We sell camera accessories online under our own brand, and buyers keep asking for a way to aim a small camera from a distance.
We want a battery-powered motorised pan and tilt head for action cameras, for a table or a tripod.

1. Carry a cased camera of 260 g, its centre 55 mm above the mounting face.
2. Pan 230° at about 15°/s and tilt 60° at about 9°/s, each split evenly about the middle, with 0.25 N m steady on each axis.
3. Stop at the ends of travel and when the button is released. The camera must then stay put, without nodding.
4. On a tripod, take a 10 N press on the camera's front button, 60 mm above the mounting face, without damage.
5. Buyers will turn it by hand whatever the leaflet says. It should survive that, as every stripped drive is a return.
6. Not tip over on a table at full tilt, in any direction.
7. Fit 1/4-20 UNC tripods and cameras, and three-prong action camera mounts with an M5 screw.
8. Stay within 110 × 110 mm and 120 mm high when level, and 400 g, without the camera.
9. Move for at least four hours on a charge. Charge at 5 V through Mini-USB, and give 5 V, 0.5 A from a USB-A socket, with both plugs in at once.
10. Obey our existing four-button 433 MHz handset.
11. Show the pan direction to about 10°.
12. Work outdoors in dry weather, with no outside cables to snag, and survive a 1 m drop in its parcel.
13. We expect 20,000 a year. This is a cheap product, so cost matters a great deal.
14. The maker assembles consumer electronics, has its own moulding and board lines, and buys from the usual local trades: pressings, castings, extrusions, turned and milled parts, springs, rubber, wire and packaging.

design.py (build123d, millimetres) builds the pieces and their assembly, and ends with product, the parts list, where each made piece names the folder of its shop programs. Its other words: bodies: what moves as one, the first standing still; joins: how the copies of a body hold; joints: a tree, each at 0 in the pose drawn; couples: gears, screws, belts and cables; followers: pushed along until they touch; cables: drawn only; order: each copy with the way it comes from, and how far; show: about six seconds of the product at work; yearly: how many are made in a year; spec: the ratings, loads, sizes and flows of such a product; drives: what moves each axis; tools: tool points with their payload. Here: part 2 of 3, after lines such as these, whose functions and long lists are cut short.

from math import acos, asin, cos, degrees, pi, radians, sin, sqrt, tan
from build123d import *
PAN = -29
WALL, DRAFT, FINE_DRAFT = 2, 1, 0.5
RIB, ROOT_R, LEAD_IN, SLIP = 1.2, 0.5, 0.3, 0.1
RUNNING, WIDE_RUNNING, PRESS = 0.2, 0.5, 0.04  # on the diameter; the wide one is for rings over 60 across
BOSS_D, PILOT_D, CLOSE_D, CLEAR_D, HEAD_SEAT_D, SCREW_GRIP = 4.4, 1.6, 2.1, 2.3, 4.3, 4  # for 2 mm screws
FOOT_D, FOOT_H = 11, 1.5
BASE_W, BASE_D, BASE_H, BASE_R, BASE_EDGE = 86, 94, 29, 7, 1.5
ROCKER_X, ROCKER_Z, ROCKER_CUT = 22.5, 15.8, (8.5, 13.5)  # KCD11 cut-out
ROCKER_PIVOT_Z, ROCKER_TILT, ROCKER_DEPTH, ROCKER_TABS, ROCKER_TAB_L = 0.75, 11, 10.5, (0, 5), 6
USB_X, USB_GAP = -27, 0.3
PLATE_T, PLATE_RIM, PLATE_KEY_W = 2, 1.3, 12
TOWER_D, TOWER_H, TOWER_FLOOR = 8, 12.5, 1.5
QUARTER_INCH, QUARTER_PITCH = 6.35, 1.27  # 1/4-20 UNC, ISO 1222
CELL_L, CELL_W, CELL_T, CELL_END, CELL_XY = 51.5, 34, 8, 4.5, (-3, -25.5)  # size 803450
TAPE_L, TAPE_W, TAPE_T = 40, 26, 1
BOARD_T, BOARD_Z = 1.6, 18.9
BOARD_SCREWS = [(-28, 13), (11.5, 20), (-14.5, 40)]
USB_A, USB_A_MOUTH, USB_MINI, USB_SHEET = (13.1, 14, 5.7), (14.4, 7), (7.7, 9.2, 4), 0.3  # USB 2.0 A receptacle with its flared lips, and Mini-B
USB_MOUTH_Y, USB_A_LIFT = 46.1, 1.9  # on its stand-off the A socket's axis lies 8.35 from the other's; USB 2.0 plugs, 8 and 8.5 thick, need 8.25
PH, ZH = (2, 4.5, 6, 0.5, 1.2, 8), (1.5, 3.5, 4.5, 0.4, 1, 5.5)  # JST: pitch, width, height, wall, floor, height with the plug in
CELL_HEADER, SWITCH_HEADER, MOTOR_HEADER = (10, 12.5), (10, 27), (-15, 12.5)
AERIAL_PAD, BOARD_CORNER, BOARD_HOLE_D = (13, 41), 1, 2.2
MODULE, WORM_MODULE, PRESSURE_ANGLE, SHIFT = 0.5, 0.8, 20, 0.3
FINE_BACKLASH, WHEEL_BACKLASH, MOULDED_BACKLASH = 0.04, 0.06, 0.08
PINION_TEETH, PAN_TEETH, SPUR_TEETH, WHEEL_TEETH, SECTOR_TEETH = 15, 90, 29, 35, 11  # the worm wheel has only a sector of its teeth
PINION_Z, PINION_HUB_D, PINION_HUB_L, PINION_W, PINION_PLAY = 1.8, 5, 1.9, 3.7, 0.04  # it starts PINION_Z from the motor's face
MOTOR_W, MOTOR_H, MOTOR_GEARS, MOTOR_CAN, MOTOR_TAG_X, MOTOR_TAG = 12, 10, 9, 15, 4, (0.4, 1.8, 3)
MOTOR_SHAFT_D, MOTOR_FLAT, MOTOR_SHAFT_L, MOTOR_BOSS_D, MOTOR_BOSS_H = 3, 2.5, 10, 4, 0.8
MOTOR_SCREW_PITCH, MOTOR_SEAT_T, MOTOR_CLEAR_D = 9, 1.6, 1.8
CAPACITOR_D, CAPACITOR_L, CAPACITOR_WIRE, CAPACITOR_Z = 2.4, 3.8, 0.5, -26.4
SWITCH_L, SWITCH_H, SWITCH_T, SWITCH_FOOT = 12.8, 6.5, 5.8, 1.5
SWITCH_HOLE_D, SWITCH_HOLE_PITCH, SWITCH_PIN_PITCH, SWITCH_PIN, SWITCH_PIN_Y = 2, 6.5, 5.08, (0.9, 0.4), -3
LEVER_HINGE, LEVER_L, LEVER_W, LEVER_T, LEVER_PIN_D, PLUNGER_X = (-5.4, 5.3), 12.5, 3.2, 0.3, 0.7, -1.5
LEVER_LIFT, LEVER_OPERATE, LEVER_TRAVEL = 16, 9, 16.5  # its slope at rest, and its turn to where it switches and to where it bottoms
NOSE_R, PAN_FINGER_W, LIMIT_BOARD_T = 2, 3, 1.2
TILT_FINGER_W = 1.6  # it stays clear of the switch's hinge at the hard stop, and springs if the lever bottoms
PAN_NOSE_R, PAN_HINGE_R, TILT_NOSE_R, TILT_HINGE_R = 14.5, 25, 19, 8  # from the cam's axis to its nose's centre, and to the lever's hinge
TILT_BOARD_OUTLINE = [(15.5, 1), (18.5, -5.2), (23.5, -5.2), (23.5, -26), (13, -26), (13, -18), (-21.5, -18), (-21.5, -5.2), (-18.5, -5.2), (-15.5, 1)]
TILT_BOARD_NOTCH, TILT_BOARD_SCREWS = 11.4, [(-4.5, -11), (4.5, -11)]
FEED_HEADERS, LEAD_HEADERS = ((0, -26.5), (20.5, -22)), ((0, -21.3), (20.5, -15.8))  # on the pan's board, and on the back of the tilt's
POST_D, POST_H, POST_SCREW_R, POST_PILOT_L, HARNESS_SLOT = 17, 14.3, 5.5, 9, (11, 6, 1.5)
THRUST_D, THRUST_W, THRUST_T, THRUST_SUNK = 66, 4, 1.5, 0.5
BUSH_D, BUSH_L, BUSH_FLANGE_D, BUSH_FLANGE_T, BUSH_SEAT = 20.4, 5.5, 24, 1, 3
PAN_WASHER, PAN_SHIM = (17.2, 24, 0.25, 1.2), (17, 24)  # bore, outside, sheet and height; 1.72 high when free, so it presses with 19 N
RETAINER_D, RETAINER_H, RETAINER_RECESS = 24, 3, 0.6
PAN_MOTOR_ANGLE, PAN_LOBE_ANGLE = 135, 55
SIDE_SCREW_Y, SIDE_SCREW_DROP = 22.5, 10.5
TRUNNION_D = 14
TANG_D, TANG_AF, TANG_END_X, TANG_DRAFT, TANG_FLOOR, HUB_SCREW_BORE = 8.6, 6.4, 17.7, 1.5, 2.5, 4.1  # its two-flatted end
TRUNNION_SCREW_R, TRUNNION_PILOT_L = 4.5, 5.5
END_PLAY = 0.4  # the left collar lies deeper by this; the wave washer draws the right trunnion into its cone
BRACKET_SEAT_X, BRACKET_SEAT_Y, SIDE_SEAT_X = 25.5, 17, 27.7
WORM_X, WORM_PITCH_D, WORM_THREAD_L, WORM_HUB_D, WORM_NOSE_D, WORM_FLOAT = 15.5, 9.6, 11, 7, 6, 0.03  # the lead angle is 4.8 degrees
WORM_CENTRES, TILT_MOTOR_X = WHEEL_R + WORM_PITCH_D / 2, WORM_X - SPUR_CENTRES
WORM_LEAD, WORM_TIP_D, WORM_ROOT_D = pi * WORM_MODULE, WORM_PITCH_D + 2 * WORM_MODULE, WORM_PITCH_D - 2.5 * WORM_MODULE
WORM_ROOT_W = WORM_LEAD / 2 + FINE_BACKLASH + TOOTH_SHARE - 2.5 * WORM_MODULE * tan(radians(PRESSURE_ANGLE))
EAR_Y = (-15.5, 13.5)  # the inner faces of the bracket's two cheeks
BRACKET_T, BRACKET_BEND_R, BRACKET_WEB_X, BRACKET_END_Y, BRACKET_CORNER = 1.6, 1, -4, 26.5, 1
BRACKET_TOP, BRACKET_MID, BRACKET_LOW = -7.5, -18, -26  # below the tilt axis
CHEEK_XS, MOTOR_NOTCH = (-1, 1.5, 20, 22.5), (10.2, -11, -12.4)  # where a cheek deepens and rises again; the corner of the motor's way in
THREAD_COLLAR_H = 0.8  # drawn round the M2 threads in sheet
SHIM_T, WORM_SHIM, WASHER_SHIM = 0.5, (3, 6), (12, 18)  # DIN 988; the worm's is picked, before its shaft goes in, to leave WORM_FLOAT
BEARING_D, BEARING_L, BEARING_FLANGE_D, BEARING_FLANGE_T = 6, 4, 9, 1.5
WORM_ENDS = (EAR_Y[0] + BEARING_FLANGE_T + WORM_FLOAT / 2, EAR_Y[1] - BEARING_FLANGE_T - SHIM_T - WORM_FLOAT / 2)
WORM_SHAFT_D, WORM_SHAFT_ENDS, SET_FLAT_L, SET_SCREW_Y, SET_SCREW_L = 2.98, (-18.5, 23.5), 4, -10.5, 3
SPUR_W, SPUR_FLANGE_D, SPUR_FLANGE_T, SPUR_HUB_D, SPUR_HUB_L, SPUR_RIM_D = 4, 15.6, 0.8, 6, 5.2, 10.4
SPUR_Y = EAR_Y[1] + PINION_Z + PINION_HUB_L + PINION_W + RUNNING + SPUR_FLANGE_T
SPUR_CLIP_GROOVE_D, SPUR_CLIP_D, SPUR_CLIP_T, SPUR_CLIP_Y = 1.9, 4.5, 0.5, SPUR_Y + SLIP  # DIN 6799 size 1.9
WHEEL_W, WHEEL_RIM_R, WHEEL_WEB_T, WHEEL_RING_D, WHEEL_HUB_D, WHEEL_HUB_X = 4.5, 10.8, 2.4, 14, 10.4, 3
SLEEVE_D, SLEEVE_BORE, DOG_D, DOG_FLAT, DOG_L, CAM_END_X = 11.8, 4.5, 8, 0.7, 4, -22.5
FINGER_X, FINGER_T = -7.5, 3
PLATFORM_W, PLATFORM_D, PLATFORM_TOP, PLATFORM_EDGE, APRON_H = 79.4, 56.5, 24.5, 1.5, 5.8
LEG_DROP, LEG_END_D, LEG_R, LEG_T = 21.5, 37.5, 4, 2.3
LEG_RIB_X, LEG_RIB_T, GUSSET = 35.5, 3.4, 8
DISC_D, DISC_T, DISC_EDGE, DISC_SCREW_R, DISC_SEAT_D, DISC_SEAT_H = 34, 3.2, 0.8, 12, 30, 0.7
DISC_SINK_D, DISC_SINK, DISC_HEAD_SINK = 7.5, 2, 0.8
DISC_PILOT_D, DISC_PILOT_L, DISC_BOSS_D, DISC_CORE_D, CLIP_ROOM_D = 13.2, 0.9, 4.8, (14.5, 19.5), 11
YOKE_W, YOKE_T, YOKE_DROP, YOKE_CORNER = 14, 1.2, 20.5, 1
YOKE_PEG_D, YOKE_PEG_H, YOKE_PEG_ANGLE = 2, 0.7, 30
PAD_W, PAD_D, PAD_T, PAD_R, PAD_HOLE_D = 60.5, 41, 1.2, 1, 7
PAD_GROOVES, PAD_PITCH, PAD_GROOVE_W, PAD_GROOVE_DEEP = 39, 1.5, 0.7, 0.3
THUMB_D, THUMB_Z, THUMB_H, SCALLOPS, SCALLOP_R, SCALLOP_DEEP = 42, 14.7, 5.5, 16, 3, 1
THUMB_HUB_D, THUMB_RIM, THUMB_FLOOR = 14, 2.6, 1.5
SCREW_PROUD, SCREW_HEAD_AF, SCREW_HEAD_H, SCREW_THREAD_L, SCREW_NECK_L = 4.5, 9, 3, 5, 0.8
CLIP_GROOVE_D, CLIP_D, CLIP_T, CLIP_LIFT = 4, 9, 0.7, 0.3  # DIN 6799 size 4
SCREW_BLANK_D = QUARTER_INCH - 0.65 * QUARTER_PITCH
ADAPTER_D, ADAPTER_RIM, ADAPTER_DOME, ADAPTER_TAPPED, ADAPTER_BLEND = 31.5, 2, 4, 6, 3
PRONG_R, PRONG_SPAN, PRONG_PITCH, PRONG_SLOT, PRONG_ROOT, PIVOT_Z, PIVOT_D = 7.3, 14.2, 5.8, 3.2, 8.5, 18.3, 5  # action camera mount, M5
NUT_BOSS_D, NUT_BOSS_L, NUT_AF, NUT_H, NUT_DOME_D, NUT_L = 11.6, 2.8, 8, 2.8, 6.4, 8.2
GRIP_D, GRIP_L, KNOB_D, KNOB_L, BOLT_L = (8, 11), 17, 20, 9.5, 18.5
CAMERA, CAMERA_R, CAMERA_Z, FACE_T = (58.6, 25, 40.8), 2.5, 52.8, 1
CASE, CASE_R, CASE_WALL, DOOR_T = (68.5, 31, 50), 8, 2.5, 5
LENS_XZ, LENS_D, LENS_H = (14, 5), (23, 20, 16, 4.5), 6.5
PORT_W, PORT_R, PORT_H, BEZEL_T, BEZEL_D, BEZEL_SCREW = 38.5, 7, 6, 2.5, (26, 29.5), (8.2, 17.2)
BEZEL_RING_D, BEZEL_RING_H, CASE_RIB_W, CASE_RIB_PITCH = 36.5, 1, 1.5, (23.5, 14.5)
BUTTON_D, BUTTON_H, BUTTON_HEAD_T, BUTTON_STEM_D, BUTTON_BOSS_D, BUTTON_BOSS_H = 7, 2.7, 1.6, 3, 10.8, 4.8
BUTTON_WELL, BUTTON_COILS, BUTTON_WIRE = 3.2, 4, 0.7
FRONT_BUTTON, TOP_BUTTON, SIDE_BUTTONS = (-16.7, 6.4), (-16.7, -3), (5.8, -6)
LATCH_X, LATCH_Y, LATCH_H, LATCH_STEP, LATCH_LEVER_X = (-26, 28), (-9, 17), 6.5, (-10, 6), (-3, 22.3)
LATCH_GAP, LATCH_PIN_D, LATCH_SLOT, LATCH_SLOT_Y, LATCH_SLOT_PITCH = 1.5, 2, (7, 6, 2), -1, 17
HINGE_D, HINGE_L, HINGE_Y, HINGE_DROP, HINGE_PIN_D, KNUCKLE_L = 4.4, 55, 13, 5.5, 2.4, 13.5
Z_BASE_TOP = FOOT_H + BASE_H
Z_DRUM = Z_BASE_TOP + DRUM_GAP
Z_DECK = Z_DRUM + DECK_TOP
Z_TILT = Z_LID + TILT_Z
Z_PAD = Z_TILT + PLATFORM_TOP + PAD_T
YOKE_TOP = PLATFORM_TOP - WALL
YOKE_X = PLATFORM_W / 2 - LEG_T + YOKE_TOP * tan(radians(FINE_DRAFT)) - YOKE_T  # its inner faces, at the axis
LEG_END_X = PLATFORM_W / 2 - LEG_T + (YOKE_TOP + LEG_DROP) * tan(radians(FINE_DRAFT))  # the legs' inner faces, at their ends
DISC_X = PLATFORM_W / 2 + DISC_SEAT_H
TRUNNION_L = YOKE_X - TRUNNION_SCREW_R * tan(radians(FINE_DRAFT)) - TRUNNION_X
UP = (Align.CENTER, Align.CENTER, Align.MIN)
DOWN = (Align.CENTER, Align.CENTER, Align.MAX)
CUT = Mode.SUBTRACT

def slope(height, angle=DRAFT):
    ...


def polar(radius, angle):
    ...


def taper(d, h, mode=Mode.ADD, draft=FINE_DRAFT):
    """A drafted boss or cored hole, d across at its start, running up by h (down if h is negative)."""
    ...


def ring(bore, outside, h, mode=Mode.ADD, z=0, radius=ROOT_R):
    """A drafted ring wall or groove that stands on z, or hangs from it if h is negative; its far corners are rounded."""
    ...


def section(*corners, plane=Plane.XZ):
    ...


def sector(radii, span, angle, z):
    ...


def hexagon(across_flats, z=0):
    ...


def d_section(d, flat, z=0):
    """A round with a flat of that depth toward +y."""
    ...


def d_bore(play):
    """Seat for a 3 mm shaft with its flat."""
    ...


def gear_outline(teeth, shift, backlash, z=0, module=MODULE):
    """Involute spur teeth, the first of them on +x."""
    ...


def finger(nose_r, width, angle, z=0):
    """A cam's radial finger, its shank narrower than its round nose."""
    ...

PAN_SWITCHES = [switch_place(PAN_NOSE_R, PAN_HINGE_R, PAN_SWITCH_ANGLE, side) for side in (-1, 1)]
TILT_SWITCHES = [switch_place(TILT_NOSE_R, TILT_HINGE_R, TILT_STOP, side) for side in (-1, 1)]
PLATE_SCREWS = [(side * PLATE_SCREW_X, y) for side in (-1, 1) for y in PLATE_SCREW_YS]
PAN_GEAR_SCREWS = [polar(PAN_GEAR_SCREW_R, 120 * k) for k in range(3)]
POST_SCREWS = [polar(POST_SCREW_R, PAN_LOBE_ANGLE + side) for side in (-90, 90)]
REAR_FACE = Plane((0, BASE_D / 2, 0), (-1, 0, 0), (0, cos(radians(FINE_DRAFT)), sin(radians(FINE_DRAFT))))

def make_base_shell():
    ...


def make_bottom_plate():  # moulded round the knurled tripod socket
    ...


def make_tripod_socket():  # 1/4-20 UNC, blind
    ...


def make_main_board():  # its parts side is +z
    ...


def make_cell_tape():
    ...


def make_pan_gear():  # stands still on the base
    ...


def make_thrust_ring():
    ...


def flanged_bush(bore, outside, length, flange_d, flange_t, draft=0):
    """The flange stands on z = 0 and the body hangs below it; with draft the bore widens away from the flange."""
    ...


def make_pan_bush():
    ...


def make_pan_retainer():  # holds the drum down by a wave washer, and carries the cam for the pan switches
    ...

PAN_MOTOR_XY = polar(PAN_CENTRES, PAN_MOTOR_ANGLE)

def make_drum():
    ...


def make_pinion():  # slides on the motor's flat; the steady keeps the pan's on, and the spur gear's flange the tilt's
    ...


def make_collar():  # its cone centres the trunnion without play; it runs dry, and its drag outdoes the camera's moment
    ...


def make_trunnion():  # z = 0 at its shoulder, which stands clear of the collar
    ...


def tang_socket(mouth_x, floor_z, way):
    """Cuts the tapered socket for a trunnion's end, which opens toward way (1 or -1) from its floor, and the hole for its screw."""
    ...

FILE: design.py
def make_tilt_cam():  # z = 0 at the side of its finger
    top, floor = WHEEL_HUB_X - FINGER_X, -TANG_END_X - FINGER_X
    with BuildPart() as cam:
        taper(SLEEVE_D, CAM_END_X - FINGER_X)
        taper(WHEEL_HUB_D, top - END_PLAY)
        extrude(finger(TILT_NOSE_R, TILT_FINGER_W, 0), amount=-FINGER_T)
        fillet(cam.edges(Select.NEW).filter_by(lambda e: e.bounding_box().size.Z > FINGER_T / 2), ROOT_R)
        extrude(d_section(DOG_D + 2 * slope(END_PLAY, FINE_DRAFT), DOG_FLAT, top - END_PLAY), amount=DOG_L, taper=FINE_DRAFT)  # plugs into the worm wheel, as deep as the yoke's width asks
        chamfer(cam.edges().group_by(Axis.Z)[-1], LEAD_IN)
        tang_socket(-CAM_END_X, floor, -1)
        with Locations((0, 0, floor + SCREW_GRIP)):
            taper(SLEEVE_BORE, top - END_PLAY + DOG_L - floor - SCREW_GRIP, CUT, -FINE_DRAFT)
    return cam.part


def make_tilt_limit_board():  # about the tilt axis, seen from its switches' side
    with BuildPart() as board:
        with BuildSketch():
            Polygon(*TILT_BOARD_OUTLINE, align=None)
            fillet(vertices(), BOARD_CORNER)
            Circle(TILT_BOARD_NOTCH / 2, mode=CUT)
            Rectangle(TILT_BOARD_NOTCH, TILT_BOARD_NOTCH, align=(Align.CENTER, Align.MIN), mode=CUT)
            with Locations(*TILT_BOARD_SCREWS):
                Circle(BOARD_HOLE_D / 2, mode=CUT)
        extrude(amount=LIMIT_BOARD_T, dir=(0, 0, 1))
    return board.part


def bracket_path():
    """The corners of the hat section's outline, from foot to foot along the outer faces and back along the inner ones."""
    low, high = EAR_Y[0] - BRACKET_T, EAR_Y[1] + BRACKET_T
    foot, web = BRACKET_SEAT_X - BRACKET_T, BRACKET_WEB_X + BRACKET_T
    return [(foot, -BRACKET_END_Y), (foot, low), (BRACKET_WEB_X, low), (BRACKET_WEB_X, high), (foot, high), (foot, BRACKET_END_Y),
            (BRACKET_SEAT_X, BRACKET_END_Y), (BRACKET_SEAT_X, EAR_Y[1]), (web, EAR_Y[1]), (web, EAR_Y[0]), (BRACKET_SEAT_X, EAR_Y[0]), (BRACKET_SEAT_X, -BRACKET_END_Y)]


def make_tilt_bracket():  # about the middle of the tilt axis
    path = bracket_path()
    with BuildPart() as bracket:
        with BuildSketch(Plane.XY.offset(BRACKET_LOW)):
            Polygon(*path, align=None)
            for corners, radius in (((1, 4, 8, 9), BRACKET_BEND_R), ((2, 3, 7, 10), BRACKET_BEND_R + BRACKET_T)):
                fillet([vertices().sort_by_distance(path[k])[0] for k in corners], radius)
        extrude(amount=BRACKET_TOP - BRACKET_LOW, dir=(0, 0, 1))
        with BuildSketch(Plane.XZ):  # only the cheeks are deep
            left, right = BRACKET_WEB_X - WALL, BRACKET_SEAT_X + WALL
            Polygon((left, 0), (left, BRACKET_MID), *zip(CHEEK_XS, (BRACKET_MID, BRACKET_LOW, BRACKET_LOW, BRACKET_MID)), (right, BRACKET_MID), (right, 0), align=None)
            fillet(vertices().group_by(Axis.Y)[0], BRACKET_CORNER)
            with Locations((WORM_X, -WORM_CENTRES)):
                Circle(BEARING_D / 2, mode=CUT)
        extrude(amount=BRACKET_END_Y, both=True, mode=Mode.INTERSECT)
        with Locations(MOTOR_NOTCH):
            Box(BRACKET_END_Y, BRACKET_END_Y, BRACKET_END_Y, align=Align.MAX, mode=CUT)
        fillet(bracket.edges().filter_by(Axis.X).filter_by(lambda e: abs(e.center().Y) > BRACKET_END_Y - SLIP), BRACKET_CORNER)
        with BuildSketch(Plane.XZ):
            with Locations((TILT_MOTOR_X, -WORM_CENTRES)):
                Circle((MOTOR_BOSS_D + RUNNING) / 2)
                with GridLocations(0, MOTOR_SCREW_PITCH, 1, 2):
                    Circle(MOTOR_CLEAR_D / 2)
        extrude(amount=-BRACKET_END_Y, mode=CUT)
        feet = [Pos(BRACKET_SEAT_X, side * SIDE_SCREW_Y, -SIDE_SCREW_DROP) * Rot(0, -90, 0) for side in (-1, 1)]
        with Locations(*feet, *[Pos(BRACKET_WEB_X, -u, z) * Rot(0, 90, 0) for u, z in TILT_BOARD_SCREWS]):
            Cylinder(1 + BRACKET_T / 2, BRACKET_T + THREAD_COLLAR_H, align=UP)
            Cylinder(1, BRACKET_T + THREAD_COLLAR_H, align=UP, mode=CUT)  # M2
    return bracket.part


def make_worm():  # right hand, one start; z = 0 where it meets the wheel
    start, end = WORM_ENDS
    half, bore = WORM_THREAD_L / 2, MOTOR_SHAFT_D / 2
    root, tip, over = WORM_ROOT_D / 2, WORM_TIP_D / 2, WORM_TIP_D / 2 + LEAD_IN
    mouth = WORM_ROOT_W / 2 + slope(over - root, PRESSURE_ANGLE)
    with BuildPart() as groove:
        sweep(section((root, -WORM_ROOT_W / 2), (over, -mouth), (over, mouth), (root, WORM_ROOT_W / 2)), Edge.make_helix(WORM_LEAD, WORM_LEAD, root), is_frenet=True)
    with BuildPart() as worm:
        revolve(section((bore, start + LEAD_IN), (bore + LEAD_IN, start), (WORM_HUB_D / 2, start), (WORM_HUB_D / 2, -half), (tip - WORM_MODULE, -half), (tip, WORM_MODULE - half),
                        (tip, half), (WORM_NOSE_D / 2, half), (WORM_NOSE_D / 2, end), (bore, end)))
        for turn in range(int(-half // WORM_LEAD) - 1, int(half // WORM_LEAD) + 2):
            with Locations((0, 0, turn * WORM_LEAD)):
                add(groove.part, mode=CUT)
        with Locations(Pos(0, 0, SET_SCREW_Y) * Rot(-90, 0, 0)):
            Cylinder(1, WORM_TIP_D, align=UP, mode=CUT)  # M2
    return worm.part


def make_worm_shaft():  # flats toward +y for the set screw and the spur gear
    start, end = WORM_SHAFT_ENDS
    with BuildPart() as shaft:
        with Locations((0, 0, start)):
            Cylinder(WORM_SHAFT_D / 2, end - start, align=UP)
        chamfer(shaft.edges().filter_by(GeomType.CIRCLE), LEAD_IN)
        for z, length in ((SET_SCREW_Y - SET_FLAT_L / 2, SET_FLAT_L), (SPUR_Y - SPUR_HUB_L - SLIP, end - start)):
            with Locations((0, MOTOR_FLAT - MOTOR_SHAFT_D / 2, z)):
                Box(MOTOR_SHAFT_D, MOTOR_SHAFT_D, length, align=(Align.CENTER, Align.MIN, Align.MIN), mode=CUT)
        with BuildSketch(Plane.XY.offset(SPUR_CLIP_Y)):
            Circle(MOTOR_SHAFT_D)
            Circle(SPUR_CLIP_GROOVE_D / 2, mode=CUT)
        extrude(amount=SPUR_CLIP_T + SLIP / 2, mode=CUT)
    return shaft.part


def make_spur_gear():  # z = 0 on its outer face; it lies between the end of the shaft's flat and an E-clip
    with BuildPart() as gear:
        Cylinder(SPUR_FLANGE_D / 2, SPUR_FLANGE_T, align=DOWN)
        extrude(gear_outline(SPUR_TEETH, -SHIFT, MOULDED_BACKLASH, -SPUR_FLANGE_T), amount=-SPUR_W)
        taper(SPUR_HUB_D, -SPUR_HUB_L)
        ring(SPUR_HUB_D, SPUR_RIM_D, SPUR_W - SPUR_FLANGE_T, CUT, -SPUR_W - SPUR_FLANGE_T)
        extrude(d_bore(2 * PRESS), amount=-SPUR_HUB_L, mode=CUT)
    return gear.part


# ---------------------------------------------------------------- platform
def make_platform():  # about the middle of the tilt axis
    under, apron_z, inner_x = PLATFORM_TOP - WALL, PLATFORM_TOP - APRON_H, PLATFORM_W / 2 - LEG_T
    apron_y = PLATFORM_D / 2 - WALL - RIB
    with BuildPart() as platform:
        with BuildSketch(Plane.YZ):
            Polygon((-LEG_END_D / 2, -LEG_DROP), (LEG_END_D / 2, -LEG_DROP), (PLATFORM_D / 2, PLATFORM_TOP), (-PLATFORM_D / 2, PLATFORM_TOP), align=None)
            fillet(vertices().group_by(Axis.Y)[0], LEG_R)
            fillet(vertices().group_by(Axis.Y)[-1], PLATFORM_EDGE)
        extrude(amount=PLATFORM_W / 2, both=True)
        sides = platform.faces().sort_by(Axis.X)
        fillet(sides[0].edges() + sides[-1].edges(), PLATFORM_EDGE - LEAD_IN)
        with BuildPart(mode=CUT):  # the room between the legs, less the two aprons
            extrude(section((-LEG_END_X, -LEG_DROP), (LEG_END_X, -LEG_DROP), (inner_x, under), (-inner_x, under)), amount=PLATFORM_D, both=True)
            for side in (-1, 1):
                extrude(section((side * apron_y, under), (side * (apron_y + slope(under - apron_z)), apron_z), (side * PLATFORM_D, apron_z), (side * PLATFORM_D, under), plane=Plane.YZ),
                        amount=PLATFORM_W, both=True, mode=CUT)
        for side in (-1, 1):
            for y in (-DISC_SCREW_R, DISC_SCREW_R):  # gusseted ribs, which also take two of the disc's screws
                with BuildPart():
                    extrude(section((side * LEG_END_X, -LEG_DROP), (side * (LEG_RIB_X + slope(under - GUSSET + LEG_DROP, FINE_DRAFT)), -LEG_DROP), (side * LEG_RIB_X, under - GUSSET),
                                    (side * (LEG_RIB_X - GUSSET), under), (side * LEG_END_X, under), plane=Plane.XZ.offset(y)), amount=LEG_RIB_T, both=True)
                    narrow = LEG_RIB_T / 2 - slope(under + LEG_DROP, FINE_DRAFT)
                    extrude(section((-y - narrow, -LEG_DROP), (-y + narrow, -LEG_DROP), (-y + LEG_RIB_T / 2, under), (-y - LEG_RIB_T / 2, under), plane=Plane.YZ),
                            amount=PLATFORM_W, both=True, mode=Mode.INTERSECT)
            with BuildSketch(Plane.XY.offset(-LEG_DROP)):  # the yoke's collars slide up this groove
                with Locations((side * LEG_END_X, 0)):
                    Rectangle(2 * (THREAD_COLLAR_H + SLIP), BOSS_D)
            extrude(amount=LEG_DROP + DISC_SCREW_R + BOSS_D / 2, taper=FINE_DRAFT, mode=CUT)
            with Locations(Pos(side * PLATFORM_W / 2, 0, 0) * Rot(0, side * 90, 0)):
                Cylinder(DISC_SEAT_D / 2, DISC_SEAT_H, align=UP)
                Cylinder((DISC_PILOT_D + RUNNING) / 2, 2 * (PLATFORM_W / 2 - YOKE_X), mode=CUT)
                with GridLocations(2 * DISC_SCREW_R, 0, 2, 1):
                    Cylinder(CLEAR_D / 2, 2 * (PLATFORM_W / 2 - YOKE_X), mode=CUT)
                with GridLocations(0, 2 * DISC_SCREW_R, 1, 2):
                    Cylinder(PILOT_D / 2, 2 * (PLATFORM_W / 2 - LEG_RIB_X), mode=CUT)
        with Locations((0, 0, under)):
            taper(CLIP_ROOM_D, WALL, CUT, DRAFT)
    return platform.part


YOKE_PEGS = [polar(TRUNNION_D / 2 - slope(TRUNNION_L - YOKE_PEG_H) + YOKE_PEG_D / 2, 90 + side * YOKE_PEG_ANGLE) for side in (-1, 1)]


def make_yoke():  # about the middle of the tilt axis; its legs follow the draft of the platform's
    with BuildPart() as yoke:
        with BuildSketch(Plane.XZ):
            for inset, mode in ((0, Mode.ADD), (YOKE_T, CUT)):
                with BuildSketch(mode=mode):
                    with Locations((0, YOKE_TOP - inset)):
                        Trapezoid(2 * (YOKE_X + YOKE_T - inset + slope(YOKE_DROP, FINE_DRAFT)), YOKE_TOP - inset + YOKE_DROP, 90 - FINE_DRAFT, align=(Align.CENTER, Align.MAX))
                    fillet(vertices().group_by(Axis.Y)[-1], 2 * YOKE_T - inset)
        extrude(amount=YOKE_W / 2, both=True)
        fillet(yoke.edges().filter_by(Axis.X).group_by(Axis.Z)[0], YOKE_CORNER)
        for turn in (0, 180):
            with Locations(Rot(0, 0, turn) * Pos(YOKE_X + YOKE_T, 0, 0) * Rot(0, 90 - FINE_DRAFT, 0)):
                with GridLocations(DISC_SCREW_R, 0, 3, 1):
                    Cylinder(1 + YOKE_T / 2, 2 * THREAD_COLLAR_H)
                with Locations(*[(-z, y, 0) for y, z in YOKE_PEGS]):  # two half-sheared pegs seat the leg on its trunnion
                    Cylinder(YOKE_PEG_D / 2, YOKE_T + YOKE_PEG_H, align=DOWN)
                    Cylinder(YOKE_PEG_D / 2, YOKE_PEG_H, align=DOWN, mode=CUT)
        with BuildSketch(Plane.YZ):
            with GridLocations(0, 2 * TRUNNION_SCREW_R, 1, 2):
                Circle(CLOSE_D / 2)
            with GridLocations(0, DISC_SCREW_R, 1, 3):
                Circle(1)  # M2
        extrude(amount=PLATFORM_W / 2, both=True, mode=CUT)
        Cylinder(QUARTER_INCH / 2 + RUNNING, YOKE_TOP, align=UP, mode=CUT)
    return yoke.part


def make_side_disc():  # z = 0 on the platform's leg
    with BuildPart() as disc:
        taper(DISC_D, DISC_T, draft=DRAFT)
        fillet(disc.edges().group_by(Axis.Z)[-1], DISC_EDGE)
        ring(*DISC_CORE_D, DISC_T - WALL, CUT)
        ring(DISC_PILOT_D - 2 * RIB, DISC_PILOT_D, -DISC_PILOT_L, radius=LEAD_IN)
        taper(DISC_BOSS_D, YOKE_X + YOKE_T + THREAD_COLLAR_H - DISC_X, draft=DRAFT)
        with Locations((0, 0, DISC_T)):
            taper(DISC_SINK_D, -DISC_SINK, CUT, 3 * DRAFT)
        Cylinder(CLEAR_D / 2, 2 * DISC_T, mode=CUT)
        with PolarLocations(DISC_SCREW_R, 4):
            taper(CLEAR_D, DISC_T, CUT)
            with Locations((0, 0, DISC_T)):
                taper(HEAD_SEAT_D, -DISC_HEAD_SINK, CUT, DRAFT)
    return disc.part


SCREW_L = PLATFORM_TOP + PAD_T + SCREW_PROUD - THUMB_Z - THUMB_FLOOR
CLIP_Z = YOKE_TOP + CLIP_LIFT - THUMB_Z - THUMB_FLOOR


def make_camera_screw():  # 1/4-20 UNC; it stands on its head at z = 0
    with BuildPart() as screw:
        extrude(hexagon(SCREW_HEAD_AF), amount=SCREW_HEAD_H)
        revolve(section((0, 0), (QUARTER_INCH / 2, 0), (QUARTER_INCH / 2, CLIP_Z - SCREW_NECK_L), (SCREW_BLANK_D / 2, CLIP_Z), (SCREW_BLANK_D / 2, SCREW_L), (0, SCREW_L)))
        with Locations((0, 0, SCREW_L)):
            Cylinder(QUARTER_INCH / 2, SCREW_THREAD_L, align=DOWN)
        chamfer(screw.edges().group_by(Axis.Z)[-1], 2 * LEAD_IN)
        revolve(section((CLIP_GROOVE_D / 2, CLIP_Z), (CLIP_D / 2, CLIP_Z), (CLIP_D / 2, CLIP_Z + CLIP_T + SLIP), (CLIP_GROOVE_D / 2, CLIP_Z + CLIP_T + SLIP)), mode=CUT)
    return screw.part


def make_thumbwheel():  # moulded round the camera screw's head
    with BuildPart() as wheel:
        with Locations(Location((0, 0, THUMB_H), 180 / SCALLOPS)):
            taper(THUMB_D, -THUMB_H, draft=DRAFT)
            with PolarLocations(THUMB_D / 2 + SCALLOP_R - SCALLOP_DEEP, SCALLOPS):
                taper(2 * SCALLOP_R, -THUMB_H, CUT, -DRAFT)
        fillet(wheel.edges().filter_by(lambda e: e.bounding_box().size.Z > THUMB_H / 2), SCALLOP_DEEP)
        ring(THUMB_HUB_D, THUMB_D - 2 * THUMB_RIM, THUMB_H - WALL, CUT)
        with Locations((0, 0, THUMB_H)):
            taper(YOKE_W - WALL, YOKE_TOP - YOKE_T - THUMB_Z - THUMB_H, draft=DRAFT)
        with Locations((0, 0, THUMB_FLOOR)):
            add(make_camera_screw(), mode=CUT)
    return wheel.part


def make_pad():
    with BuildPart() as pad:
        with BuildSketch():
            RectangleRounded(PAD_W, PAD_D, PAD_R)
            Circle(PAD_HOLE_D / 2, mode=CUT)
        extrude(amount=PAD_T)
        with BuildSketch(Plane.XZ):
            with Locations((0, PAD_T - PAD_GROOVE_DEEP / 2)):
                with GridLocations(PAD_PITCH, 0, PAD_GROOVES, 1):
                    Trapezoid(PAD_GROOVE_W, PAD_GROOVE_DEEP, 60, rotation=180)
        extrude(amount=PAD_D, both=True, mode=CUT)
    return pad.part


# ---------------------------------------------------------------- bought parts
def pan_head_screw(d, length, head_d, head_h, tapping=False):
    point, tip = (0.8 * d, 0.1 * d) if tapping else (0.12 * d, 0.38 * d)
    with BuildPart() as screw:
        Cylinder(head_d / 2, head_h, align=UP)
        fillet(screw.edges().group_by(Axis.Z)[-1], 0.55 * head_h)
        revolve(section((0, 0), (0, -length), (tip, -length), (d / 2, point - length), (d / 2, 0)))
        with BuildSketch(Plane.XY.offset(head_h)):  # cross recess
            for turn in (0, 90):
                Rectangle(0.55 * head_d, 0.13 * head_d, rotation=turn)
        extrude(amount=-0.6 * head_h, mode=CUT)
    return screw.part


def set_screw(length):  # ISO 4026 M2
    with BuildPart() as screw:
        Cylinder(1, length, align=DOWN)
        chamfer(screw.edges().group_by(Axis.Z)[0], 0.24)
        extrude(hexagon(0.9), amount=-0.8, mode=CUT)
    return screw.part


def make_foot():
    with BuildPart() as foot:
        taper(FOOT_D, -FOOT_H, draft=30)
    return foot.part


def e_clip(groove_d, d, thickness):  # DIN 6799, its mouth toward +x
    with BuildPart() as clip:
        with BuildSketch():
            Circle(d / 2)
            Circle(groove_d / 2, mode=CUT)
            Rectangle(d, 0.83 * groove_d, align=(Align.MIN, Align.CENTER), mode=CUT)
            for angle in (-120, 120):
                add(sector((groove_d / 4, 0.35 * d), 60, angle, 0), mode=CUT)
        extrude(amount=thickness)
    return clip.part


def shim(bore, outside):  # DIN 988
    with BuildPart() as washer:
        Cylinder(outside / 2, SHIM_T, align=UP)
        Cylinder(bore / 2, SHIM_T, align=UP, mode=CUT)
    return washer.part


def wave_washer(bore, outside, thickness, height):  # as fitted
    wave = (height - thickness) / 2
    rims = [Edge.make_spline([(*polar(d / 2, a), wave + wave * cos(radians(3 * a))) for a in range(0, 360, 10)], periodic=True) for d in (bore, outside)]
    with BuildPart() as washer:
        extrude(Face.make_surface_from_curves(*rims), amount=thickness, dir=(0, 0, 1))
    return washer.part


def make_worm_bush():  # sold s7 for a seat of H7; its flange is captive beside the worm
    return flanged_bush(MOTOR_SHAFT_D + PRESS / 2, BEARING_D + PRESS / 2, BEARING_L - BEARING_FLANGE_T, BEARING_FLANGE_D, BEARING_FLANGE_T)


def make_gear_motor():  # N20; its face on z = 0
    end = -MOTOR_GEARS - MOTOR_CAN
    with BuildPart() as motor:
        Box(MOTOR_W, MOTOR_H, 1.5, align=DOWN)
        with Locations((0, 0, 1 - MOTOR_GEARS)):
            Box(MOTOR_W, MOTOR_H, 1, align=DOWN)
        with Locations(*[(side * (MOTOR_W / 2 - 1.1), side * (1.1 - MOTOR_H / 2), -0.5) for side in (-1, 1)]):
            Cylinder(1, MOTOR_GEARS - 1, align=DOWN)  # posts between the plates
        with Locations((-1.8, -1.8, 0.8 - MOTOR_GEARS)):
            Cylinder(2.9, 3.2, align=UP)  # a middle gear
        Cylinder(MOTOR_BOSS_D / 2, MOTOR_BOSS_H, align=UP)
        Cylinder(MOTOR_SHAFT_D / 2 + 0.03, 4, mode=CUT)
        with GridLocations(MOTOR_SCREW_PITCH, 0, 2, 1):
            Cylinder(0.8, 4, mode=CUT)  # M1.6
        with BuildSketch(Plane.XY.offset(-MOTOR_GEARS)):
            Circle(MOTOR_W / 2)
            Rectangle(2 * MOTOR_W, MOTOR_H, mode=Mode.INTERSECT)
        extrude(amount=-MOTOR_CAN)
        with Locations((0, 0, end)):
            Cylinder(2.5, 1, align=DOWN)  # rear bearing
            with GridLocations(2 * MOTOR_TAG_X, 0, 2, 1):
                Box(*MOTOR_TAG, align=DOWN)
    return motor.part


def make_gear_motor_shaft():
    with BuildPart() as shaft:
        with Locations((0, 0, -MOTOR_GEARS / 2)):
            Cylinder(MOTOR_SHAFT_D / 2, MOTOR_SHAFT_L + MOTOR_GEARS / 2, align=UP)
        with BuildSketch(Plane.XY.offset(-MOTOR_GEARS / 2)):  # the last gear
            Circle(3.3)
            with PolarLocations(3.5, 22):
                Rectangle(0.9, 0.5)
        extrude(amount=2.8)
        with Locations((0, MOTOR_FLAT - MOTOR_SHAFT_D / 2, MOTOR_BOSS_H + RUNNING)):
            Box(MOTOR_SHAFT_D, MOTOR_SHAFT_D, MOTOR_SHAFT_L, align=(Align.CENTER, Align.MIN, Align.MIN), mode=CUT)
    return shaft.part


def make_switch_case():  # a broad side on z = 0, the origin between its holes, the lever at +y
    top = SWITCH_H - SWITCH_FOOT
    with BuildPart() as case:
        with Locations((0, top - SWITCH_H / 2, 0)):
            Box(SWITCH_L, SWITCH_H, SWITCH_T, align=UP)
        chamfer(case.edges().filter_by(Axis.Z), 0.4)
        with GridLocations(SWITCH_HOLE_PITCH, 0, 2, 1):
            Cylinder(SWITCH_HOLE_D / 2, SWITCH_T, align=UP, mode=CUT)
        with Locations((PLUNGER_X, top - 1.4, SWITCH_T / 2)):
            Box(3, 2.8, 1.7, mode=CUT)
        with Locations((*LEVER_HINGE, SWITCH_T / 2)):
            Cylinder(0.8, SWITCH_T)  # two ears hold the lever's pin
            Cylinder(0.85, LEVER_W + RUNNING, mode=CUT)
            Cylinder((LEVER_PIN_D + SLIP) / 2, SWITCH_T - 1, mode=CUT)
        add(make_switch_terminals(), mode=CUT)
    return case.part


def make_switch_lever():
    under = LEVER_HINGE[1] + slope(PLUNGER_X - LEVER_HINGE[0], LEVER_LIFT)
    with BuildPart() as lever:
        with Locations(Location((*LEVER_HINGE, SWITCH_T / 2), (0, 0, LEVER_LIFT))):
            Cylinder(0.6, LEVER_W)
            Cylinder(LEVER_PIN_D / 2, SWITCH_T - 1 - SLIP)
            Box(LEVER_L, LEVER_T, LEVER_W, align=(Align.MIN, Align.CENTER, Align.CENTER))
        with Locations(Location((PLUNGER_X, under - 0.1, SWITCH_T / 2), (90, 0, 0))):
            Cylinder(0.8, 2, align=UP)  # the plunger, which follows the lever
    return lever.part


def make_switch_terminals():  # bent down to the board that the switch lies on; the second of a pair has them bent the other way
    width, thickness = SWITCH_PIN
    with BuildPart() as terminals:
        with GridLocations(SWITCH_PIN_PITCH, 0, 3, 1):
            with Locations((0, SWITCH_PIN_Y, 0)):
                Box(width, thickness, (SWITCH_T + thickness) / 2, align=UP)
            with Locations((0, SWITCH_PIN_Y, SWITCH_T / 2)):
                Box(width, -SWITCH_PIN_Y, thickness, align=(Align.CENTER, Align.MIN, Align.CENTER))
    return terminals.part


def make_motor_capacitor():  # its leads lie across the edges of the motor's tags
    with BuildPart() as capacitor:
        Cylinder(CAPACITOR_D / 2, CAPACITOR_L)
        fillet(capacitor.edges().filter_by(GeomType.CIRCLE), CAPACITOR_WIRE)
        Cylinder(CAPACITOR_WIRE / 2, 2 * MOTOR_TAG_X + 1)
    return capacitor.part


def make_rocker_housing():  # KCD11, 15 x 10.5; its rim seats on z = 0
    width, length = ROCKER_CUT
    with BuildPart() as housing:
        Box(15, 10.5, 1.5, align=UP)
        fillet(housing.edges().filter_by(Axis.Z), 1)
        chamfer(housing.edges().group_by(Axis.Z)[-1], 0.5)
        Box(length - 0.3, width - 0.3, ROCKER_DEPTH, align=DOWN)
        for side in (-1, 1):  # snap wedges
            extrude(section((side * (length / 2 - 0.2), -WALL), (side * (length / 2 + 0.5), -WALL - 0.05), (side * (length / 2 - 0.2), -7)), amount=1.9, both=True)
        with Locations((0, 0, -4)):
            Box(length - 2.3, width - 1.7, 6, align=UP, mode=CUT)
        with Locations(Location((0, 0, ROCKER_PIVOT_Z), (90, 0, 0))):
            Cylinder(0.65, width - 0.8, mode=CUT)
        with Locations(*[(x, 0, -ROCKER_DEPTH) for x in ROCKER_TABS]):
            Box(0.8, 2.8, ROCKER_TAB_L, align=DOWN)
    return housing.part


def make_rocker():
    r, top = ROCKER_CUT[1] / 2 - 1.3, ROCKER_PIVOT_Z + 0.3
    with BuildPart() as level:
        with BuildSketch(Plane.XZ):
            Circle(r)
            Polygon((0, top), (r, top + slope(r, ROCKER_TILT)), (r, -2), (-r, -2), (-r, top + slope(r, ROCKER_TILT)), align=None, mode=Mode.INTERSECT)
        extrude(amount=ROCKER_CUT[0] / 2 - 1, both=True)
        Cylinder(0.6, ROCKER_CUT[0] - 0.9, rotation=(90, 0, 0))
        with BuildSketch(Plane(Location((0.55 * r, 0, top + slope(0.55 * r, ROCKER_TILT)), (0, -ROCKER_TILT, 0)))):
            Rectangle(0.4 * r, 0.6)  # on
        extrude(amount=-0.2, mode=CUT)
        with BuildSketch(Plane(Location((-0.55 * r, 0, top + slope(0.55 * r, ROCKER_TILT)), (0, ROCKER_TILT, 0)))):
            Circle(0.2 * r)  # off
            Circle(0.2 * r - 0.5, mode=CUT)
        extrude(amount=-0.2, mode=CUT)
    with BuildPart() as rocker:
        with Locations(Location((0, 0, ROCKER_PIVOT_Z), (0, -ROCKER_TILT, 0))):
            add(level.part)
    return rocker.part

def usb_socket(size, tongue, lift=0, lips=None):
    """Stands on the board at z = 0, its mouth at y = 0 facing +y."""
    width, depth, height = size
    with BuildPart() as socket:
        with Locations((0, -depth / 2, lift)):
            Box(width, depth, height, align=UP)
        fillet(socket.edges().filter_by(Axis.Y), 2 * USB_SHEET)
        if lips:
            with Locations((0, -USB_SHEET / 2, lift + height / 2)):
                Box(lips[0], USB_SHEET, height - 6 * USB_SHEET)
                Box(width - 6 * USB_SHEET, USB_SHEET, lips[1])
        with BuildSketch(Plane.XZ):
            with Locations((0, lift + height / 2)):
                RectangleRounded(width - 2 * USB_SHEET, height - 2 * USB_SHEET, USB_SHEET)
                with Locations((0, height / 7)):
                    Rectangle(*tongue, mode=CUT)
        extrude(amount=0.65 * depth, mode=CUT)
        if lift:
            with Locations((0, -0.7 * depth, 0)):
                Box(width - 4 * USB_SHEET, depth / 2, lift, align=UP)
    return socket.part


def jst_header(series, ways):
    pitch, width, height = series[:3]
    with BuildPart() as header:
        Box(pitch * (ways + 1), width, height, align=UP)
        add(jst_plug(series, ways, PRESS), mode=CUT)
    return header.part


def jst_plug(series, ways, grip=0):  # z = 0 on the board, as for its header
    pitch, width, _, wall, floor, top = series
    with BuildPart() as plug:
        with Locations((0, 0, floor)):
            Box(pitch * (ways + 1) - 2 * wall - grip, width - 2 * wall, top - floor, align=UP)
            with Locations((0, width / 2 - wall, 0)):
                Box(pitch, 2 * wall, top - floor, align=UP)  # key
    return plug.part


def make_cell():
    with BuildPart() as cell:
        with Locations((-CELL_END / 2, 0, 0)):
            Box(CELL_L - CELL_END, CELL_W, CELL_T, align=UP)
        fillet(cell.edges().filter_by(Axis.X), 0.3 * CELL_T)
        fillet(cell.faces().sort_by(Axis.X)[0].edges(), 0.12 * CELL_T)
    return cell.part


def make_cell_protection():
    with BuildPart() as board:
        with Locations(((CELL_L - CELL_END) / 2, 0, CELL_T / 2)):
            Box(CELL_END, CELL_W - 1.5, 3.6)
        fillet(board.faces().sort_by(Axis.X)[-1].edges(), 0.5)
    return board.part


# ---------------------------------------------------------------- payload
def prong(root, z):
    """The side view of a mount's finger, from its root to round the pivot at z."""
    with BuildSketch(Plane.YZ) as outline:
        with Locations((0, z)):
            Circle(PRONG_R)
            Rectangle(2 * PRONG_R, abs(root - z), align=(Align.CENTER, Align.MIN if root > z else Align.MAX))
            Circle(PIVOT_D / 2 + SLIP, mode=CUT)
    return outline.sketch


def make_adapter():
    with BuildPart() as adapter:
        with BuildSketch(Plane.XZ):
            with BuildLine():
                Polyline((PRONG_R, ADAPTER_DOME), (0, ADAPTER_DOME), (0, 0), (ADAPTER_D / 2, 0), (ADAPTER_D / 2, ADAPTER_RIM))
                RadiusArc((ADAPTER_D / 2, ADAPTER_RIM), (PRONG_R, ADAPTER_DOME), -ADAPTER_D)
            make_face()
            fillet(vertices().group_by(Axis.X)[-1].sort_by(Axis.Y)[-1], 1)
        revolve()
        extrude(prong(0, PIVOT_Z), amount=PRONG_SPAN / 2, both=True)
        with BuildPart():  # the hollow blend into the foot
            with BuildSketch(Plane.XY.offset(ADAPTER_RIM)):
                RectangleRounded(PRONG_SPAN + 2 * ADAPTER_BLEND, 2 * (PRONG_R + ADAPTER_BLEND), ADAPTER_BLEND + SLIP)
            for turn in (30, 60, 90):
                spread = ADAPTER_BLEND * (1 - sin(radians(turn)))
                with BuildSketch(Plane.XY.offset(ADAPTER_DOME - 1 + ADAPTER_BLEND * (1 - cos(radians(turn))))):
                    RectangleRounded(PRONG_SPAN + 2 * spread - SLIP, 2 * (PRONG_R + spread) - SLIP, spread + SLIP)
            loft()
        with Locations((0, 0, PRONG_ROOT)):
            with GridLocations(PRONG_PITCH, 0, 2, 1):
                Box(PRONG_SLOT, ADAPTER_D, ADAPTER_D, align=UP, mode=CUT)
        with Locations(Pos(-PRONG_SPAN / 2, 0, PIVOT_Z) * Rot(0, -90, 0)):
            Cylinder(NUT_BOSS_D / 2, NUT_BOSS_L, align=UP)
        with BuildSketch(Plane.YZ.offset(-PRONG_SPAN / 2)):
            with Locations((0, PIVOT_Z)):
                RegularPolygon(NUT_AF / 2, 6, major_radius=False, rotation=90)
        extrude(amount=-NUT_BOSS_L, mode=CUT)
        Cylinder(QUARTER_INCH / 2, ADAPTER_TAPPED, align=UP, mode=CUT)  # 1/4-20 UNC
    return adapter.part


def make_adapter_nut():
    with BuildPart() as nut:
        Cylinder(NUT_DOME_D / 2, NUT_L, align=UP)
        fillet(nut.edges().group_by(Axis.Z)[-1], NUT_DOME_D / 2 - LEAD_IN)
        extrude(hexagon(NUT_AF), amount=NUT_H)
        Cylinder(PIVOT_D / 2, NUT_L - NUT_DOME_D / 2, align=UP, mode=CUT)  # M5
    return nut.part


def make_mount_screw():
    with BuildPart() as screw:
        with BuildSketch(Plane.XY.offset(GRIP_L - WALL)):
            Circle(KNOB_D / 2)
            with PolarLocations(KNOB_D * 0.6, 4, 45):
                Circle(KNOB_D * 0.28, mode=CUT)
            fillet(vertices(), RIB)
        extrude(amount=KNOB_L + WALL)
        revolve(section((0, 0), (GRIP_D[1] / 2, GRIP_L - WALL), (KNOB_D / 2 - 1, GRIP_L + WALL), (KNOB_D / 2 + SLIP, GRIP_L + KNOB_L - WALL), (KNOB_D / 2 - 1, GRIP_L + KNOB_L), (0, GRIP_L + KNOB_L)), mode=Mode.INTERSECT)
        Cone(GRIP_D[0] / 2, GRIP_D[1] / 2, GRIP_L, align=UP)
        Cylinder(PIVOT_D / 2, BOLT_L, align=DOWN)  # M5
    return screw.part


def slab(width, height, radius, y0, y1, at=(0, 0), mode=Mode.ADD):
    """A rounded plate that faces the lens's way, from y0 to y1."""
    with BuildSketch(Plane.XZ.offset(-y0)) as outline:
        with Locations(at):
            RectangleRounded(width, height, radius)
    extrude(outline.sketch, amount=y0 - y1, mode=mode)


CAMERA_FRONT, CASE_FRONT, CASE_SEAM = -CAMERA[1] / 2, -CASE[1] / 2, CASE[1] / 2 - DOOR_T
PORT_FRONT, HINGE_Z = CASE_FRONT - PORT_H, -CASE[2] / 2 - HINGE_DROP + HINGE_D / 2
BUTTONS = [Pos(FRONT_BUTTON[0], CASE_FRONT, FRONT_BUTTON[1]) * Rot(90, 0, 0), Pos(*TOP_BUTTON, CASE[2] / 2),
           *[Pos(-CASE[0] / 2, 0, z) * Rot(0, -90, 0) for z in SIDE_BUTTONS]]
BEZEL_SCREWS = [Pos(LENS_XZ[0], PORT_FRONT - BEZEL_T + 1, LENS_XZ[1]) * Rot(90, 0, 0) * Rot(0, 0, 90 * k) * Pos(side * BEZEL_SCREW[0], BEZEL_SCREW[1], 0) for k in range(4) for side in (-1, 1)]


def make_camera_body():
    with BuildPart() as body:
        slab(CAMERA[0], CAMERA[2], CAMERA_R, CAMERA_FRONT + FACE_T, -CAMERA_FRONT)
        fillet(body.edges().group_by(Axis.Y)[-1], 1)
    return body.part


def make_camera_face():
    with BuildPart() as face:
        slab(CAMERA[0], CAMERA[2], CAMERA_R, CAMERA_FRONT, CAMERA_FRONT + FACE_T)
        chamfer(face.edges().group_by(Axis.Y)[0], LEAD_IN)
    return face.part


def make_camera_lens():
    barrel, step, dish, pupil = (d / 2 for d in LENS_D)
    with BuildPart() as lens:
        revolve(section((0, 0), (barrel, 0), (barrel, LENS_H - 1), (step, LENS_H), (dish, LENS_H), (dish, LENS_H - 1), (pupil, LENS_H - 2), (0, LENS_H - 2)))
        with Locations((0, 0, LENS_H - 3)):
            Sphere(pupil)
        with Locations((0, 0, LENS_H)):  # rings turned in its face
            Torus((step + dish) / 2, LEAD_IN, mode=CUT)
        with Locations((0, 0, LENS_H - 2)):
            Torus(pupil + LEAD_IN, LEAD_IN)
    return lens.part


def make_case():
    inner = CASE[0] - 2 * CASE_WALL, CASE[2] - 2 * CASE_WALL
    with BuildPart() as case:
        slab(CASE[0], CASE[2], CASE_R, CASE_FRONT, CASE_SEAM)
        fillet(case.edges().group_by(Axis.Y)[0], CASE_WALL)
        slab(PORT_W, PORT_W, PORT_R, PORT_FRONT, CASE_FRONT + CASE_WALL, LENS_XZ)
        for x in (-PRONG_PITCH / 2, PRONG_PITCH / 2):
            with Locations((x - PRONG_SLOT / 2, 0, 0)):
                add(extrude(prong(CASE_WALL / 2 - CASE[2] / 2, PIVOT_Z - CAMERA_Z), amount=PRONG_SLOT, mode=Mode.PRIVATE))
        with Locations(*BUTTONS):
            Cylinder(BUTTON_BOSS_D / 2, BUTTON_BOSS_H, align=UP)
            Cylinder(BUTTON_STEM_D / 2, 2 * BUTTON_BOSS_H, mode=CUT)
            with Locations((0, 0, BUTTON_BOSS_H)):
                Cylinder(BUTTON_D / 2 + RUNNING, BUTTON_WELL, align=DOWN, mode=CUT)
        slab(*inner, CASE_R - CASE_WALL, CAMERA_FRONT, CASE_SEAM, mode=CUT)
        with BuildSketch(Plane.XZ.offset(-CASE_SEAM)):  # ribs that hold the camera
            with GridLocations(CASE_RIB_PITCH[0], 0, 2, 1):
                Rectangle(CASE_RIB_W, inner[1])
            with GridLocations(0, CASE_RIB_PITCH[1], 1, 3):
                Rectangle(inner[0], CASE_RIB_W)
            Rectangle(CAMERA[0], CAMERA[2], mode=CUT)
        extrude(amount=CASE_SEAM - CAMERA_FRONT)
        with Locations(Pos(LENS_XZ[0], CAMERA_FRONT, LENS_XZ[1]) * Rot(90, 0, 0)):
            Cylinder(BEZEL_D[0] / 2, CAMERA_FRONT - PORT_FRONT - RIB, align=UP, mode=CUT)
        with Locations(*BEZEL_SCREWS):
            Cylinder(0.7, PORT_H - 1, align=DOWN, mode=CUT)
    return case.part


def make_case_door():
    with BuildPart() as door:
        slab(CASE[0], CASE[2], CASE_R, CASE_SEAM, -CASE_FRONT)
        fillet(door.edges().group_by(Axis.Y)[-1], CASE_WALL)
        slab(CASE[0] - 2 * CASE_WALL, CASE[2] - 2 * CASE_WALL, CASE_R - CASE_WALL, CASE_SEAM, -CAMERA_FRONT, mode=CUT)
        with BuildSketch(Plane.YZ.offset(HINGE_L / 2 - KNUCKLE_L)):
            with Locations((HINGE_Y, HINGE_Z)):
                Circle(HINGE_D / 2)
                Rectangle(HINGE_D, HINGE_DROP, align=(Align.CENTER, Align.MIN))
                Circle(HINGE_PIN_D / 2, mode=CUT)
        mirror(extrude(amount=KNUCKLE_L), Plane.YZ)
    return door.part


def make_case_pin():
    with BuildPart() as pin:
        Cylinder(HINGE_PIN_D / 2, HINGE_L)
    return pin.part


def make_case_latch():
    (left, right), (front, back), (step_x, step_y) = LATCH_X, LATCH_Y, LATCH_STEP
    with BuildPart() as latch:
        with BuildSketch():
            Polygon((step_x, front), (right, front), (right, back), (left, back), (left, step_y), (step_x, step_y), align=None)
        extrude(amount=LATCH_H)
        fillet(latch.edges().filter_by(lambda e: e.center().Z > 0.1), RIB)
        with Locations(*[(x, front, 0) for x in LATCH_LEVER_X]):  # gaps beside the lever
            Box(LATCH_GAP, 2 * (step_y - front), LATCH_H, align=UP, mode=CUT)
        middle = sum(LATCH_LEVER_X) / 2
        with Locations(Pos(middle, front + LATCH_H / 2, LATCH_H / 2) * Rot(0, 90, 0)):  # the lever's pin
            Cylinder(LATCH_PIN_D / 2, LATCH_LEVER_X[1] - LATCH_LEVER_X[0] + 2 * LATCH_GAP)
        with Locations((middle, LATCH_SLOT_Y, LATCH_H)):  # slots in its top
            with GridLocations(LATCH_SLOT_PITCH, 0, 2, 1):
                Box(*LATCH_SLOT, align=DOWN, mode=CUT)
    return latch.part


def make_lens_bezel():
    with BuildPart() as bezel:
        slab(PORT_W, PORT_W, PORT_R, PORT_FRONT - BEZEL_T, PORT_FRONT, LENS_XZ)
        fillet(bezel.edges().group_by(Axis.Y)[0], DISC_EDGE)
        with Locations(Pos(LENS_XZ[0], PORT_FRONT, LENS_XZ[1]) * Rot(90, 0, 0)):
            with Locations((0, 0, BEZEL_T)):  # the raised ring round the window
                Cone(BEZEL_RING_D / 2, BEZEL_D[1] / 2 + LEAD_IN, BEZEL_RING_H, align=UP)
            Cone(BEZEL_D[0] / 2, BEZEL_D[1] / 2, BEZEL_T + BEZEL_RING_H, align=UP, mode=CUT)
        with Locations(*BEZEL_SCREWS):
            Cylinder(1.45, BEZEL_T, align=UP, mode=CUT)
            Cylinder(0.7, BEZEL_T, align=DOWN, mode=CUT)
    return bezel.part


def make_case_button():
    top = BUTTON_BOSS_H + BUTTON_H
    pitch = (BUTTON_H + BUTTON_WELL - BUTTON_HEAD_T) / BUTTON_COILS
    with BuildPart() as button:
        with Locations((0, 0, top)):
            Cylinder(BUTTON_D / 2, BUTTON_HEAD_T, align=DOWN)
            fillet(button.edges().group_by(Axis.Z)[-1], RIB)
            Cylinder(BUTTON_STEM_D / 2, top + CASE_WALL, align=DOWN)
        with Locations(*[(0, 0, top - BUTTON_HEAD_T - pitch * (k + 0.5)) for k in range(BUTTON_COILS)]):
            Torus(BUTTON_STEM_D / 2 + BUTTON_WIRE / 4, BUTTON_WIRE / 2)
    return button.part


# ---------------------------------------------------------------- places
ALONG_X, ALONG_Y = Rot(0, 90, 0), Rot(-90, 0, 0)
BASE = Pos(0, 0, FOOT_H)
HEAD = Rot(0, 0, PAN)
DECK = HEAD * Pos(0, 0, Z_DECK)
TILT = HEAD * Pos(0, 0, Z_TILT)
SIDES = [TILT * Rot(0, 0, turn) * ALONG_X for turn in (0, 180)]
BOARD = BASE * Pos(0, 0, BOARD_Z + BOARD_T) * Rot(0, 180, 0)
HEADERS = [BOARD * Pos(-x, y, BOARD_T) for x, y in (CELL_HEADER, SWITCH_HEADER, MOTOR_HEADER)]
CELL = BASE * Pos(*CELL_XY, PLATE_T + TAPE_T)
ROCKER = BASE * REAR_FACE.location * Pos(-ROCKER_X, ROCKER_Z, 0) * Rot(0, 0, 90)
RETAINER = Pos(0, 0, Z_BASE_TOP + POST_H - RETAINER_RECESS)
PAN_MOTOR = DECK * Pos(*PAN_MOTOR_XY, MOTOR_SEAT_T - WALL) * Rot(180, 0, 90)
PAN_MESH = (PAN + PAN_MOTOR_ANGLE - 180 / PAN_TEETH) * PAN_TEETH / PINION_TEETH + PAN_MOTOR_ANGLE + 180
PAN_ROTOR = DECK * Pos(*PAN_MOTOR_XY, MOTOR_SEAT_T - WALL) * Rot(0, 0, PAN_MESH) * Rot(180, 0, 0)
WORM_AXIS = TILT * Pos(WORM_X, 0, -WORM_CENTRES) * ALONG_Y
WORM = WORM_AXIS * Rot(0, 0, -90)
TILT_MOTOR = TILT * Pos(TILT_MOTOR_X, EAR_Y[1], -WORM_CENTRES) * ALONG_Y * Rot(0, 0, 90)
TILT_ROTOR = TILT_MOTOR * Rot(0, 0, (180 - 90 * SPUR_TEETH) / PINION_TEETH - 90)
MOTORS = [PAN_MOTOR, TILT_MOTOR]
PAN_BOARD = DECK * Rot(0, 0, PAN_LOBE_ANGLE + 270)
TILT_BOARD = TILT * Plane((BRACKET_WEB_X, 0, 0), (0, -1, 0), (-1, 0, 0)).location
SWITCHES = [PAN_BOARD * place for place in PAN_SWITCHES] + [TILT_BOARD * place for place in TILT_SWITCHES]
FEEDS, LEADS = ([PAN_BOARD * Pos(*pan, LIMIT_BOARD_T), TILT_BOARD * Pos(*tilt, 0) * Rot(0, 180, -90)] for pan, tilt in (FEED_HEADERS, LEAD_HEADERS))
CAMERA_SCREW = TILT * Pos(0, 0, THUMB_Z + THUMB_FLOOR)
PAYLOAD = HEAD * Pos(0, 0, Z_PAD)
ACTION_CAMERA = PAYLOAD * Pos(0, 0, CAMERA_Z)

if __name__ == "__main__":
    foot, pinion, collar, trunnion, disc, worm_bush = make_foot(), make_pinion(), make_collar(), make_trunnion(), make_side_disc(), make_worm_bush()
    motor, motor_shaft, capacitor, button = make_gear_motor(), make_gear_motor_shaft(), make_motor_capacitor(), make_case_button()
    switch_case, switch_lever, switch_terminals = make_switch_case(), make_switch_lever(), make_switch_terminals()
    header, plug, lead_header, lead_plug = jst_header(PH, 2), jst_plug(PH, 2), jst_header(ZH, 2), jst_plug(ZH, 2)
    plate_screw, tapping_screw, short_screw = pan_head_screw(2.6, 8, 4.9, 2.16, True), pan_head_screw(2, 8, 3.8, 1.66, True), pan_head_screw(2, 6, 3.8, 1.66, True)
    motor_screw, machine_screw, bezel_screw, washer_shim = pan_head_screw(1.6, 3, 3.2, 1.3), pan_head_screw(2, 6, 4, 1.6), pan_head_screw(1.4, 4, 2.8, 1.1), shim(*WASHER_SHIM)
    assembly = Compound(children=[
        BASE * make_base_shell(),  # Base shell-1
        BASE * make_bottom_plate(),  # Bottom plate-1
        BASE * make_tripod_socket(),  # Tripod socket-1
        *[BASE * place * foot for place in GridLocations(BASE_W - 2 * BASE_R, BASE_D - 2 * BASE_R, 2, 2)],  # Foot
        *[BASE * Pos(x, y, TOWER_H - TOWER_FLOOR) * Rot(180, 0, 0) * plate_screw for x, y in PLATE_SCREWS],  # Plate screw
        CELL * Pos(-CELL_END / 2, 0, -TAPE_T) * make_cell_tape(),  # Cell tape-1
        CELL * make_cell(),  # Cell-1
        CELL * make_cell_protection(),  # Cell protection-1
        BOARD * make_main_board(),  # Main board-1
        *[BOARD * Pos(-x, y, BOARD_T) * short_screw for x, y in BOARD_SCREWS],  # Board screw
        BOARD * Pos(-USB_X, USB_MOUTH_Y, BOARD_T) * usb_socket(USB_A, (11.1, 1.8), USB_A_LIFT, USB_A_MOUTH),  # USB-A socket-1
        BOARD * Pos(-USB_X, USB_MOUTH_Y, 0) * Rot(0, 180, 0) * usb_socket(USB_MINI, (5, 1.1)),  # Mini-USB socket-1
        HEADERS[0] * header,  # Cell header-1
        HEADERS[1] * header,  # Switch header-1
        HEADERS[2] * jst_header(PH, 4),  # Motor header-1
        HEADERS[0] * plug,  # Cell plug-1
        HEADERS[1] * plug,  # Switch plug-1
        HEADERS[2] * jst_plug(PH, 4),  # Motor plug-1
        ROCKER * make_rocker_housing(),  # Power switch-1
        ROCKER * make_rocker(),  # Power rocker-1
        Pos(0, 0, Z_BASE_TOP) * make_pan_gear(),  # Pan gear-1
        *[Pos(x, y, Z_BASE_TOP + WALL) * tapping_screw for x, y in PAN_GEAR_SCREWS],  # Gear screw
        Pos(0, 0, Z_BASE_TOP - THRUST_SUNK) * make_thrust_ring(),  # Thrust ring-1
        RETAINER * make_pan_retainer(),  # Pan retainer-1
        *[RETAINER * Pos(x, y, RETAINER_H - RETAINER_RECESS) * tapping_screw for x, y in POST_SCREWS],  # Retainer screw
        HEAD * Pos(0, 0, Z_DRUM) * make_drum(),  # Drum-1
        DECK * make_pan_bush(),  # Pan bush-1
        Pos(0, 0, Z_DECK + BUSH_FLANGE_T) * shim(*PAN_SHIM),  # Pan shim-1
        Pos(0, 0, Z_DECK + BUSH_FLANGE_T + SHIM_T) * wave_washer(*PAN_WASHER),  # Pan washer-1
        PAN_MOTOR * motor,  # Pan motor-1
        PAN_ROTOR * motor_shaft,  # Pan motor shaft-1
        TILT_MOTOR * motor,  # Tilt motor-1
        TILT_ROTOR * motor_shaft,  # Tilt motor shaft-1
        *[rotor * Pos(0, 0, PINION_Z) * pinion for rotor in (PAN_ROTOR, TILT_ROTOR)],  # Pinion
        *[seat * Pos(side * MOTOR_SCREW_PITCH / 2, 0, MOTOR_SEAT_T) * motor_screw for seat in MOTORS for side in (-1, 1)],  # Motor screw
